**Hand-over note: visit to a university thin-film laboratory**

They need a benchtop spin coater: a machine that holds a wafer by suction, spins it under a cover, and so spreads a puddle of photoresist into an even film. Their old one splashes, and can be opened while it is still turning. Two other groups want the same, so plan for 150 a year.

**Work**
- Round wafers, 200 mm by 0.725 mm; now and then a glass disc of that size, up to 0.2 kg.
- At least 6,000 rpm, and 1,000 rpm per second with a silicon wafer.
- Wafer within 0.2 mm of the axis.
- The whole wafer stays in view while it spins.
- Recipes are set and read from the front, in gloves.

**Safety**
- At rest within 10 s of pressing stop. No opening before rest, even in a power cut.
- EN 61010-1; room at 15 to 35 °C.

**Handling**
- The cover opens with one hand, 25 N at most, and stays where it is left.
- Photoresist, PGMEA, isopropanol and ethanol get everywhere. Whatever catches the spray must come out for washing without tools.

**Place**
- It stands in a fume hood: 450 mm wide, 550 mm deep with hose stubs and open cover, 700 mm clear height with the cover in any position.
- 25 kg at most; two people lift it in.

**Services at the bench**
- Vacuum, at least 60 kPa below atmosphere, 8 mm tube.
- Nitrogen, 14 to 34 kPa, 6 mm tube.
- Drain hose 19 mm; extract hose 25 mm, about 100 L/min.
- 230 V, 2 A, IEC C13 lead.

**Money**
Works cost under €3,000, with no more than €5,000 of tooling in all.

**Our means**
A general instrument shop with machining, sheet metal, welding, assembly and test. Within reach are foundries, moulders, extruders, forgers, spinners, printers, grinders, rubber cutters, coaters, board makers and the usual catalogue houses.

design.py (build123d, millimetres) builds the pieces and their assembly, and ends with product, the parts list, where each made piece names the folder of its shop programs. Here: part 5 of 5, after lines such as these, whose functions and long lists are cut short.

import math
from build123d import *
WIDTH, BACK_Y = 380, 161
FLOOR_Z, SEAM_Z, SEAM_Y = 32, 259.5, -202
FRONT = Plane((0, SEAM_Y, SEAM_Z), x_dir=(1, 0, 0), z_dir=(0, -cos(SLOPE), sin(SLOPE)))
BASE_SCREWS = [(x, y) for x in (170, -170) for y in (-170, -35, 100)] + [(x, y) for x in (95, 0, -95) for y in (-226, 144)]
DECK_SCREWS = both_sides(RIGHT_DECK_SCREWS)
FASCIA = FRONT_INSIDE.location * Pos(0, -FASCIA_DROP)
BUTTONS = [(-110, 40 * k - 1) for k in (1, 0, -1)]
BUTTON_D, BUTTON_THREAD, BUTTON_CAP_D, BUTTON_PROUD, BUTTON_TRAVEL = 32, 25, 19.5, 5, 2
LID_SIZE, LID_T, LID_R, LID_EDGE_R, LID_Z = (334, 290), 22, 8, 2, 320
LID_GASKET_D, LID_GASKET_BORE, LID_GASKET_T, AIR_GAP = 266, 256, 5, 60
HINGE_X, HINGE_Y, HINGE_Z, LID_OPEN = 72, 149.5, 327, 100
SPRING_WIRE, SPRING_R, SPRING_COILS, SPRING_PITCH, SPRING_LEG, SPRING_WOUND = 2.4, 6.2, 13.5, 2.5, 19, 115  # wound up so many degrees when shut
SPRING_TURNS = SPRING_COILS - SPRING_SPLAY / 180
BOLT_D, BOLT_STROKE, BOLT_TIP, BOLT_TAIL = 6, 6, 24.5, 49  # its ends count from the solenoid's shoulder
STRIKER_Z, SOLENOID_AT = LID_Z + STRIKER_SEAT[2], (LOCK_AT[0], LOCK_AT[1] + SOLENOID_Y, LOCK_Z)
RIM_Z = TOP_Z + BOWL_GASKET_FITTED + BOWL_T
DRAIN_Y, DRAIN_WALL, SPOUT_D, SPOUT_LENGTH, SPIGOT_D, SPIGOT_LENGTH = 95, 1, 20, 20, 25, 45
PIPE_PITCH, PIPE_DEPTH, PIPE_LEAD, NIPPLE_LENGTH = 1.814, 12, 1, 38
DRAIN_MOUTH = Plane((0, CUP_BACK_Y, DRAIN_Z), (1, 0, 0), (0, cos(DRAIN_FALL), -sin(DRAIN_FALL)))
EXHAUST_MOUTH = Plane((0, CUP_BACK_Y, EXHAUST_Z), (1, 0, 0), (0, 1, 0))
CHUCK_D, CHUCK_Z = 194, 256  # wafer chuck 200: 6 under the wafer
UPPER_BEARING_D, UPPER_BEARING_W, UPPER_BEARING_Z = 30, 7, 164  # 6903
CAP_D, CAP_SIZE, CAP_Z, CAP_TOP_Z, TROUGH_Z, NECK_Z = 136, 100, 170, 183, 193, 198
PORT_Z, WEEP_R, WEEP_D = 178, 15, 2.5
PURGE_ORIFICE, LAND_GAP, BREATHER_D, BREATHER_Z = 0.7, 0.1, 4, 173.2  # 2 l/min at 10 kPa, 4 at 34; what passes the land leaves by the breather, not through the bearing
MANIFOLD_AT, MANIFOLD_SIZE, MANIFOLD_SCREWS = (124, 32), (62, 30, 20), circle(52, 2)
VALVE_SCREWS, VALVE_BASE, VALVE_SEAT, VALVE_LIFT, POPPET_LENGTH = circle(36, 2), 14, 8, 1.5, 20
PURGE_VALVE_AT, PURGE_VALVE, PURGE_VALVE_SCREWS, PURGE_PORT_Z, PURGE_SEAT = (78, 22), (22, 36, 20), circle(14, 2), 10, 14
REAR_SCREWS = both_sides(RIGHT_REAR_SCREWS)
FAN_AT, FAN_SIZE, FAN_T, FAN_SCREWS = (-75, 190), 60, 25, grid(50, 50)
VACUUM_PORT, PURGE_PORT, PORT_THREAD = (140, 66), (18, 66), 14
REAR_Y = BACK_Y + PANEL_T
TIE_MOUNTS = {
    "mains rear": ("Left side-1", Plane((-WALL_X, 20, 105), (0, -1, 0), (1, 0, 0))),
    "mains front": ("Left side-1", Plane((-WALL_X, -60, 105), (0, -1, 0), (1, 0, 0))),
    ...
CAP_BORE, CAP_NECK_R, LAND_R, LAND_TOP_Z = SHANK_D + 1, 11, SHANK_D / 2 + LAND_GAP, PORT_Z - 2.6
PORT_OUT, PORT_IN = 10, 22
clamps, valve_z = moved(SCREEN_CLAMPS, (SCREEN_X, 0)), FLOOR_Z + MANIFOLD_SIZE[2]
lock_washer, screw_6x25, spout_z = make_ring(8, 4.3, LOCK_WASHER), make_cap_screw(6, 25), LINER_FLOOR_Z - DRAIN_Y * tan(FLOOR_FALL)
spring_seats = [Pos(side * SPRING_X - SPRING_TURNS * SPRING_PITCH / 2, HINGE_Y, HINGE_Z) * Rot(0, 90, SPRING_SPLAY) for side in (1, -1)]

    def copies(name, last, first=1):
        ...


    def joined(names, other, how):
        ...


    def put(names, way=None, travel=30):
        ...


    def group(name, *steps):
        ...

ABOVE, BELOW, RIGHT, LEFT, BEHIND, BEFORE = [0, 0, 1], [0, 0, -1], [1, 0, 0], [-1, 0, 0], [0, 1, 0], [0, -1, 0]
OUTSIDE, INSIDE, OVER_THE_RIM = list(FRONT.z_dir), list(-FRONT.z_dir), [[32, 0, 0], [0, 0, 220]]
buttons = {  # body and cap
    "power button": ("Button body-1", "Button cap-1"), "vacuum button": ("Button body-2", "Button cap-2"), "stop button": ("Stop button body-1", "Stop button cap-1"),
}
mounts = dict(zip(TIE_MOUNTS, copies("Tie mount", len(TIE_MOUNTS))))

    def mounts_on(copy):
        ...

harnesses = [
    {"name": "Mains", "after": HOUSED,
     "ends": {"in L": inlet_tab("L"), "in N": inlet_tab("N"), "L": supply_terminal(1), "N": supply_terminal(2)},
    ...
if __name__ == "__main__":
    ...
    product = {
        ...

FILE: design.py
        "bodies": {
            "frame": ["Base plate-1"],
            "spindle": ["Shaft-1", "Motor rotor-1", "Upper bearing inner ring-1", "Bearing inner ring-1", "Circlip-1", "Encoder hub-1", "Slinger-1", "Slinger O-ring-1", *copies("Drive pin", 2),
                        "Chuck hub-1", "Shaft O-ring-1", "Chuck O-ring-1", "Chuck-1", *copies("Chuck screw", 2)],
            "lid": ["Lid-1", "Handle-1", *copies("Handle screw", 2), "Trim ring-1", "Window gasket-1", "Window-1", "Clamp ring-1", *copies("Ring screw", 8),
                    *copies("Bumper", 2), *copies("Lid magnet", 2), "Switch magnet-1", "Right hinge leaf-1", "Left hinge leaf-1", *copies("Leaf screw", 4),
                    "Striker-1", *copies("Striker screw", 2)],
            "bolt": ["Lock bolt-1", "Release screw-1"],
            **{name: [cap] for name, (_, cap) in buttons.items()},
            "poppet": ["Valve poppet-1"],
            "purge poppet": ["Purge valve poppet-1"],
            "fan": ["Fan rotor-1"],
        },
        "joins": [
            # TIG-welded and ground flush, the mitres of the flanges too; the laps of the rails are spot-welded, the studs stud-welded
            *joined(["Right side-1", "Left side-1", "Nose-1"], "Floor-1", "weld"),
            *joined(["Right side-1", "Left side-1", "Nose-1", "Fascia frame-1"], "Front panel-1", "weld"),
            *joined(["Right side-1", "Left side-1"], "Nose-1", "weld"),
            *joined(["Right side-1", "Left side-1"], "Fascia frame-1", "weld"),
            ["Right side-1", "Left side-1", "weld"],
            *joined(["Left deck side-1", "Brow-1", "Front rail-1", "Rear rail-1", "Side rail-1"], "Right deck side-1", "weld"),
            *joined(["Brow-1", "Front rail-1", "Rear rail-1", "Side rail-2"], "Left deck side-1", "weld"),
            *joined(["Centre cone-1", "Drain spigot-1", *copies("Bowl stud", 7)], "Bowl-1", "weld"),
            *joined(["Liner-1", "Liner cone-1", "Liner spout-1"], "Liner floor-1", "weld"),  # by laser, all round
            *joined(copies("Wall stud", 4), "Left side-1", "weld"),
            ["Wall stud-5", "Left deck side-1", "weld"],
            ["Fascia stud-1", "Fascia-1", "weld"],
            *joined(copies("Earth stud", 4), "Base plate-1", "press"),
            *joined(copies("Floor nut", len(BASE_SCREWS)), "Floor-1", "press"),
            *joined(copies("Flange nut", 4) + copies("Back nut", 5), "Right side-1", "press"),
            *joined(copies("Flange nut", 8, 5) + copies("Back nut", 10, 6), "Left side-1", "press"),
            *joined(copies("Fascia nut", 4), "Fascia frame-1", "press"),
            *joined(["Rail nut-1", "Rail nut-3"], "Front rail-1", "press"),
            *joined(["Rail nut-2", *copies("Rail nut", 8, 4)], "Rear rail-1", "press"),
            *joined([*copies("Inlet nut", 2), "Earth stud-5"], "Rear panel-1", "press"),
            *joined(["Upper bearing inner ring-1", "Bearing inner ring-1", "Slinger-1", *copies("Drive pin", 2)], "Shaft-1", "press"),
            ["Circlip-1", "Shaft-1", "snap"],
            ["Lip seal-1", "Seal housing-1", "press"],
            *joined(["Hinge shaft-1", "Spring arbor-1"], "Right hinge block-1", "press"),
            *joined(["Hinge shaft-2", "Spring arbor-2"], "Left hinge block-1", "press"),
            *joined(["Motor rotor-1", "Encoder hub-1"], "Shaft-1", "glue"),  # magnet rings are bonded, since a press would crack them
            ["Motor stator-1", "Motor barrel-1", "glue"],
            ["Touch glass-1", "Touch screen-1", "glue"],  # it comes bonded in its bezel
            ["Chuck hub-1", "Shaft-1", "rests"],  # it lifts off by hand; the cone centres it, the pins drive, and vacuum holds it down
            ["Liner-1", "Bowl-1", "rests"],
            ["Lid gasket-1", "Bowl-1", "glue"],  # these five are self-adhesive
            ["Neck gasket-1", "Centre cone-1", "glue"],
            ["Groove gasket-1", "Fascia frame-1", "glue"],
            ["Fascia gasket-1", "Fascia frame-1", "glue"],
            ["Seam seal-1", "Front rail-1", "glue"],
            *joined([*copies("Bumper", 2), *copies("Lid magnet", 2), "Switch magnet-1"], "Lid-1", "glue"),
            *joined(copies("Catch magnet", 2), "Top plate-1", "glue"),
            *[[mounts[name], on, "glue"] for name, (on, _) in TIE_MOUNTS.items()],
            *joined(["Vacuum switch-1", "Purge switch-1"], "Rear panel-1", "snap"),
        ],
        "joints": [
            {"name": "spindle", "type": "hinge", "on": "frame", "moves": "spindle", "at": [0, 0, UPPER_BEARING_Z], "axis": ABOVE},
            {"name": "lid", "type": "hinge", "on": "frame", "moves": "lid", "at": [HINGE_X, HINGE_Y, HINGE_Z], "axis": LEFT, "range": [0, LID_OPEN],
             "after": {"lock": BOLT_STROKE}, "holds_by": ["Hinge shaft-1", "Right hinge leaf-1"]},  # with the springs, both hinges hold it at any angle
            *[{"name": name, "type": "slide", "on": "frame", "moves": name, "at": list((FASCIA * Pos(*at)).position), "axis": INSIDE, "range": [0, BUTTON_TRAVEL]}
              for name, at in zip(buttons, BUTTONS)],
            {"name": "lock", "type": "slide", "on": "frame", "moves": "bolt", "at": list(SOLENOID_AT), "axis": BEHIND, "range": [0, BOLT_STROKE]},
            {"name": "valve", "type": "slide", "on": "frame", "moves": "poppet", "at": [*MANIFOLD_AT, valve_z + VALVE_SEAT], "axis": BELOW, "range": [0, VALVE_LIFT]},
            {"name": "purge", "type": "slide", "on": "frame", "moves": "purge poppet", "at": [*PURGE_VALVE_AT, FLOOR_Z + PURGE_SEAT], "axis": ABOVE, "range": [0, VALVE_LIFT]},
            {"name": "fan", "type": "hinge", "on": "frame", "moves": "fan", "at": [FAN_AT[0], BACK_Y - FAN_T / 2, FAN_AT[1]], "axis": BEHIND},
        ],
        "stops": [  # the lid meets both bumpers and both hinge blocks; one of each is named
            {"joint": "lid", "at": 0, "between": ["Bumper-1", "Top plate-1"]},
            {"joint": "lid", "at": LID_OPEN, "between": ["Right hinge leaf-1", "Right hinge block-1"]},
            *[{"joint": name, "at": at, "between": [cap, body]} for name, (body, cap) in buttons.items() for at in (0, BUTTON_TRAVEL)],
            *[{"joint": "lock", "at": at, "between": ["Lock bolt-1", "Lock solenoid-1"]} for at in (0, BOLT_STROKE)],
            *[{"joint": "valve", "at": at, "between": ["Valve poppet-1", "Valve body-1"]} for at in (0, VALVE_LIFT)],
            *[{"joint": "purge", "at": at, "between": ["Purge valve poppet-1", "Purge valve body-1"]} for at in (0, VALVE_LIFT)],
        ],
        "springs": [{"copy": f"Lid spring-{k}", "from": ["frame", list((seat * Pos(SPRING_R, -SPRING_LEG)).position)],
                     "to": ["lid", list((seat * Rot(0, 0, 360 * SPRING_TURNS) * Pos(SPRING_R, SPRING_LEG, SPRING_TURNS * SPRING_PITCH)).position)]}
                    for k, seat in enumerate(spring_seats, 1)],
        "drives": [  # the supply allows the spindle's peak torque up to about 1500 rpm; the spindle is braked by its motor
            {"joint": "spindle", "by": ["Motor stator-1", "Motor rotor-1"], "rated": 0.25, "peak": 0.75, "speed": 7000 * 6, "brake": False},
            {"joint": "lock", "by": ["Lock solenoid-1", "Lock bolt-1"], "rated": 1, "peak": 4, "speed": 200, "brake": False},
            {"joint": "valve", "by": ["Valve body-1", "Valve poppet-1"], "rated": 8, "peak": 8, "speed": 75, "brake": False},
            {"joint": "purge", "by": ["Purge valve body-1", "Purge valve poppet-1"], "rated": 4, "peak": 4, "speed": 75, "brake": False},
            {"joint": "fan", "by": ["Fan frame-1", "Fan rotor-1"], "rated": 0.003, "peak": 0.005, "speed": 3000 * 6, "brake": False},
        ],
        "tools": [{"on": "Chuck-1", "at": [0, 0, CHUCK_Z], "payload_kg": 0.2}],  # a glass substrate; a 200 wafer has 0.053
        "beside": ["Centring gauge-1"],
        "harnesses": harnesses,
        "order": [  # the earth nuts on bowl and fascia go on with their lugs under them
            put("Base plate-1"),
            put(copies("Earth stud", 4), BELOW),
            put([*copies("Standoff", 4), *copies("Earth washer", 4), *mounts_on("Base plate-1")], ABOVE),
            *[step for k in range(1, 5) for step in (
                group(f"foot {k}", put([f"Foot-{k}", f"Foot pad-{k}"]), put(f"Foot lock nut-{k}", ABOVE)),
                put(f"@foot {k}", BELOW))],
            put(copies("Post", 4), ABOVE),
            put(copies("Post washer", 4), BELOW),
            put(copies("Post screw", 4), BELOW),
            group("rotor",
                  put("Shaft-1"),
                  put("Drive pin-1", RIGHT),
                  put("Drive pin-2", LEFT),
                  put("Motor rotor-1", BELOW, 90),
                  put("Bearing retainer-1", ABOVE, 90),
                  put(["Upper bearing outer ring-1", "Upper bearing inner ring-1"], ABOVE, 90),
                  put("Circlip-1", ABOVE, 90)),
            group("slinger", put("Slinger-1"), put("Slinger O-ring-1", BELOW)),
            group("stator", put("Motor barrel-1"), put("Motor stator-1", ABOVE, 70), put("Motor grommet-1", LEFT)),
            group("bottom cap",
                  put("Bottom cap-1"),
                  put("Wave spring-1", ABOVE),
                  put(["Bearing outer ring-1", "Bearing inner ring-1"], ABOVE),
                  put("Bearing retainer-2", ABOVE),
                  put(copies("Retainer screw", 6, 4), ABOVE)),
            group("seal", put("Seal housing-1"), put("Lip seal-1", ABOVE), put("Vacuum elbow-1", BELOW)),
            group("spindle",  # its screws, and those of the posts, are set with medium threadlocker
                  put("Top cap-1"),
                  put("@rotor", BELOW, 100),
                  put(copies("Retainer screw", 3), BELOW, 110),
                  put("@stator", BELOW, 110),
                  put("@bottom cap", BELOW, 45),
                  put(copies("Tie screw", 4), BELOW, 120),
                  put(["Encoder-1", "Encoder hub-1"], BELOW),
                  put(copies("Encoder screw", 2), BELOW),
                  put("@slinger", ABOVE, 60),
                  put("Stem O-ring-1", ABOVE, 70),
                  put("Guard stem-1", ABOVE, 70),
                  put("Purge fitting-1", RIGHT),
                  put("Small fitting-1", LEFT)),
            put("@spindle", ABOVE, 130),
            put(copies("Post washer", 8, 5), ABOVE, 70),
            put(copies("Spindle screw", 4), ABOVE, 90),
            put("@seal", BELOW, 80),  # through the base plate, as at each change of the seal
            put(copies("Seal housing screw", 4), BELOW, 80),
            put(["Power supply-1", "Servo drive-1", "Brake resistor-1", "Drive relay-1", "Controller board-1"], ABOVE),
            put(copies("Supply screw", 4), BELOW),
            put(copies("Drive screw", 4) + copies("Resistor screw", 2) + copies("Relay screw", 2) + copies("Board screw", 4), ABOVE, 45),
            put(mounts_on("Power supply-1"), ABOVE, 220),
            group("manifold",
                  put("Manifold-1"),
                  put(copies("Vacuum fitting", 2), BEHIND),
                  put(copies("Valve O-ring", 2), ABOVE),
                  put(["Valve body-1", "Valve poppet-1"], ABOVE),
                  put(copies("Valve screw", 2), ABOVE, 55)),
            put("@manifold", ABOVE),
            put(copies("Manifold screw", 2), ABOVE, 75),
            group("purge valve", put(["Purge valve body-1", "Purge valve poppet-1"]), put("Purge valve fitting-1", BEHIND), put("Purge elbow-1", BEFORE)),
            put("@purge valve", ABOVE),
            put(copies("Purge valve screw", 2), BELOW),

            group("floor", put("Floor-1"), put(copies("Floor nut", len(BASE_SCREWS)), ABOVE)),
            group("right side", put("Right side-1"), put(copies("Flange nut", 4), BELOW), put(copies("Back nut", 5), BEFORE)),
            group("left side", put("Left side-1"), put(copies("Flange nut", 8, 5), BELOW), put(copies("Back nut", 10, 6), BEFORE), put(copies("Wall stud", 4), RIGHT)),
            group("front", put("Fascia frame-1"), put(copies("Fascia nut", 4), INSIDE), put("Front panel-1", OUTSIDE)),
            group("housing", put("@floor"), put("@right side", RIGHT), put("@left side", LEFT), put("Nose-1", OUTSIDE), put("@front", OUTSIDE)),
            put("@housing", ABOVE, 230),
            put(copies("Base screw", len(BASE_SCREWS)), BELOW),
            *[{"put": mounts_on(side), "path": [[30 * way, 0, 0], [0, 0, 180]]} for side, way in (("Left side-1", 1), ("Right side-1", -1))],
            {"put": copies("Earth washer", 9, 6), "path": OVER_THE_RIM},
            group("drain cup", put("Drain cup-1"), put(copies("Cup pillar", 2), BELOW), put("Small fitting-2", LEFT)),
            {"put": ["@drain cup"], "path": [[0, 0, 20], [0, 110, 0]]},
            put(copies("Cup screw", 2), BELOW),
            put("Earth nut-3", ABOVE, 240),
            group("trap", put(["Trap head-1", "Trap jar-1"]), put("Trap elbow-1", LEFT), put("Trap elbow-2", RIGHT)),
            group("rear panel",
                  put("Rear panel-1"),
                  put(copies("Inlet nut", 2), BEFORE),
                  put("@trap", BEHIND),
                  put(copies("Trap screw", 2), BEFORE),
                  put(["Earth stud-5", "Mains inlet-1", "Vacuum port-1", "Purge port-1", "Fuse holder-1", "Remote socket-1", "Vacuum switch-1", "Purge switch-1"], BEHIND, 65),
                  put(["Fan frame-1", "Fan rotor-1"], BEFORE),
                  put(["Vacuum tee-1", "Purge tee-1", *copies("Port nut", 3)], BEFORE, 55),
                  put(copies("Inlet screw", 2) + copies("Fan screw", 4) + copies("Jack post", 2), BEHIND, 40),
                  put([*copies("Fan nut", 4), *copies("Jack nut", 2), "Earth washer-5", *mounts_on("Rear panel-1")], BEFORE)),
            put("@rear panel", BEHIND, 65),
            put(copies("Rear screw", len(REAR_SCREWS)), BEHIND),
            put("Groove spacer-1", ABOVE),
            put("Groove gasket-1", ABOVE),
            put("Service cover-1", BELOW),
            put(copies("Cover screw", 2), BELOW),
            {"put": ["Earth nut-5"], "path": [[0, -45, 0], [0, 0, 200]]},
            put(["Earth nut-1", "Earth nut-2", "Earth nut-4"], ABOVE, 240),
            {"put": ["Earth nut-6", "Earth nut-8"], "path": OVER_THE_RIM},
            group("front rail", put("Front rail-1"), put(["Rail nut-1", "Rail nut-3"], BELOW)),
            group("rear rail", put("Rear rail-1"), put(["Rail nut-2", *copies("Rail nut", 8, 4)], BELOW)),
            group("deck",
                  put("Right deck side-1"),
                  put("Left deck side-1", LEFT),
                  {"put": ["Wall stud-5"], "path": OVER_THE_RIM},
                  put("@front rail", ABOVE, 50),
                  put("@rear rail", ABOVE, 50),
                  put(copies("Side rail", 2), ABOVE),
                  put("Brow-1", BEFORE, 50)),
            put("@deck", ABOVE),
            put(copies("Deck washer", len(DECK_SCREWS)), ABOVE, 70),
            put(copies("Deck screw", len(DECK_SCREWS)), ABOVE, 70),
            {"put": ["Earth washer-10"], "path": OVER_THE_RIM},
            {"put": copies("Earth nut", 10, 9), "path": OVER_THE_RIM},
            {"put": ["Seam seal-1"], "path": [[0, 8, 0], [0, 0, 30]]},
            group("solenoid", put(["Lock solenoid-1", "Lock bolt-1"]), put("Solenoid nut-1", BEFORE), put("Release screw-1", BEHIND)),  # the screw with threadlocker
            group("sensor", put("Striker sensor-1"), put("Sensor nut-1", ABOVE)),
            group("lock", put("Lock cup-1"), put("@solenoid", BEHIND, 45), put("@sensor", BELOW), put("Lock gasket-1", ABOVE)),  # both with thread sealant
            group("bowl",
                  put("Bowl-1"),
                  put("Centre cone-1", ABOVE, 130),
                  put(["Drain spigot-1", *copies("Bowl stud", 7)], BELOW),
                  put(copies("Stop nut", 6), BELOW),
                  put("Bowl gasket-1", BELOW, 160),
                  put("Top plate-1", BELOW, 160),
                  put([*copies("Bowl washer", 6), "Lid switch-1", "Earth washer-11", *mounts_on("Top plate-1")], BELOW),
                  put([*copies("Bowl nut", 6), "Lid switch nut-1", "Earth nut-11"], BELOW, 40),
                  put("@lock", BELOW),
                  put(copies("Lock screw", 2), ABOVE),
                  put("Lid gasket-1", ABOVE),
                  put("Spigot gasket-1", BELOW, 60)),
            put("@bowl", ABOVE, 190),
            put(copies("Top screw", 4) + copies("Catch magnet", 2), ABOVE),
            put("Neck gasket-1", ABOVE, 130),
            {"put": ["Earth nut-7"], "path": [[60, 0, 0], [0, -180, 0]]},  # through the open front, like the plug of the lid leads
            group("fascia",
                  put("Fascia-1"),
                  put("Fascia stud-1", INSIDE),
                  put(["Touch screen-1", "Touch glass-1"], OUTSIDE, 40),
                  put(["Screen clamp-2", "Screen clamp-4"], list(FRONT.y_dir)),
                  put(["Screen clamp-1", "Screen clamp-3"], list(-FRONT.y_dir)),
                  put(copies("Screen screw", 4), INSIDE),
                  *[put(list(button), OUTSIDE, 45) for button in buttons.values()],
                  put([*copies("Button nut", 3), *mounts_on("Touch screen-1"), "Earth washer-12"], INSIDE, 45),
                  put("Earth nut-12", INSIDE, 45)),
            put("Fascia gasket-1", OUTSIDE),
            put("@fascia", OUTSIDE, 45),
            put(copies("Fascia screw", 4), OUTSIDE),
            put("Drain nipple-1", list(DRAIN_MOUTH.z_dir)),
            put("Exhaust nipple-1", BEHIND),

            group("liner", put("Liner-1"), put("Liner floor-1", ABOVE, 130), put(["Liner cone-1", "Liner spout-1"], ABOVE, 150)),
            put("@liner", ABOVE, 160),
            group("chuck", put("Chuck hub-1"), put(["Shaft O-ring-1", "Chuck O-ring-1"], ABOVE), put("Chuck-1", ABOVE),
                  put("Chuck screw-1", RIGHT, 100), put("Chuck screw-2", LEFT, 100)),
            put("@chuck", ABOVE, 110),
            *[step for k, side, way in ((1, "Right", RIGHT), (2, "Left", LEFT)) for step in (  # with the leaves at their open stops, and the springs slack
                group(f"spring {k}", put(f"Lid spring-{k}"), put(f"Spring arbor-{k}", way, 60)),
                group(f"hinge {k}", put([f"Hinge shaft-{k}", f"{side} hinge leaf-1"]), put(f"{side} hinge block-1", way, 70), put(f"@spring {k}", way)))],
            group("window", put("Window-1"), {"put": ["Window gasket-1"], "in_place": "wound"}),  # the strip is pushed on round the glass, and its ends are bonded
            group("lid",
                  put("Lid-1"),
                  put("Handle-1", BEFORE),
                  put(copies("Handle screw", 2), BEHIND),
                  put("Trim ring-1", BELOW),
                  put("@window", BELOW),
                  put("Clamp ring-1", BELOW),
                  put(copies("Ring screw", 8), BELOW),
                  put([*copies("Bumper", 2), *copies("Lid magnet", 2), "Switch magnet-1", "Striker-1"], BELOW),
                  put(copies("Striker screw", 2), BELOW, 40),
                  *[put(f"@hinge {k}", BEHIND) for k in (1, 2)],
                  put(copies("Leaf screw", 4), BEHIND)),
            # The lid goes on standing open, and its screws wind each spring by 15 degrees, 8 N at the leg; it is drawn shut
            {**put("@lid", ABOVE, 40), "aside": {name: [0, BOLT_STROKE, 0] for name in ("Lock bolt-1", "Release screw-1")}},
            put(copies("Hinge screw", 4), ABOVE),
            put("Centring gauge-1", BEHIND),
        ],
        "show": [
            {"move": {"power button": BUTTON_TRAVEL}, "seconds": 0.2},
            {"move": {"power button": 0, "lock": BOLT_STROKE, "valve": VALVE_LIFT}, "seconds": 0.2},
            {"move": {"lid": LID_OPEN}, "seconds": 1.2},
            {"move": {"vacuum button": BUTTON_TRAVEL, "valve": 0, "purge": VALVE_LIFT}, "seconds": 0.2},
            {"move": {"vacuum button": 0, "spindle": 180}, "seconds": 0.8},  # turned by hand, to see that the wafer runs true
            {"move": {"lid": 0}, "seconds": 1},
            {"move": {"lock": 0}, "seconds": 0.2},
            {"move": {"spindle": 1980, "fan": 1440}, "seconds": 2, "steady": True},
            {"move": {"stop button": BUTTON_TRAVEL, "spindle": 2160}, "seconds": 0.4},
            {"move": {"stop button": 0, "lock": BOLT_STROKE, "valve": VALVE_LIFT, "purge": 0}, "seconds": 0.2},
        ],
        "spec": {
            "grams": 21300,
            "wafer": 200,
            "rpm": 7000,
            "volts": 230,
            "watts": 300,
            "size": [WIDTH, 482, LID_Z + LID_T],
            "range_c": [15, 35],
            "mates": [["Chuck-1", "wafer chuck 200", [0, 0, CHUCK_Z], ABOVE]],
            "vacuum": ["Chuck-1", "Chuck hub-1", "Shaft-1", "Seal housing-1", "Trap head-1", "Trap jar-1", "Manifold-1"],
            "mbar": 160,
            "wetted": ["Bowl-1", "Centre cone-1", "Drain spigot-1", "Liner-1", "Liner floor-1", "Liner cone-1", "Liner spout-1", "Drain cup-1", "Drain nipple-1", "Exhaust nipple-1",
                       "Chuck-1", "Chuck hub-1", *copies("Chuck screw", 2), "Guard stem-1", "Shaft-1", "Slinger-1", "Top cap-1",
                       *copies("Small fitting", 2), "Shaft O-ring-1", "Chuck O-ring-1", "Slinger O-ring-1", "Stem O-ring-1",
                       "Window-1", "Clamp ring-1", "Window gasket-1", "Lid gasket-1", "Neck gasket-1", "Spigot gasket-1"],
            "meets": ["photoresist", "PGMEA", "isopropanol", "ethanol"],
            "flows": [
                {"of": "vacuum", "bar": 0.85, "in": [0, 0, CHUCK_Z - 2], "out": [VACUUM_PORT[0], REAR_Y + PORT_OUT - 2, VACUUM_PORT[1]],
                 "open": {"valve": 0}, "shut": {"valve": VALVE_LIFT}, "bore": VALVE_LIFT},  # the gap round the valve's seat; the bores are 3 or more
                {"of": "nitrogen", "bar": 0.34, "in": [PURGE_PORT[0], REAR_Y + PORT_OUT - 2, PURGE_PORT[1]], "out": [CAP_BORE / 2 + 2, 0, PORT_Z],
                 "open": {"purge": VALVE_LIFT}, "shut": {"purge": 0}, "bore": PURGE_ORIFICE},  # it goes on up the gaps round the shaft, and leaves under the hub's skirt
                {"of": "solvent", "bar": 0, "in": [0, DRAIN_Y, spout_z - 3], "out": list(DRAIN_MOUTH.offset(NIPPLE_LENGTH - 3).origin), "bore": 14},
                {"of": "solvent", "bar": 0, "in": [-WEEP_R, 0, TROUGH_Z - 2], "out": list(DRAIN_MOUTH.offset(NIPPLE_LENGTH - 3).origin), "bore": 2},
                {"of": "air", "bar": 0, "in": [0, LID_GASKET_D / 2 - 2, RIM_Z + 1.5], "out": list(EXHAUST_MOUTH.offset(NIPPLE_LENGTH - 3).origin),
                 "bore": 3},  # the height of the gap in the lid's gasket; 100 l/min of exhaust need about 120 Pa
            ],
        },
    }
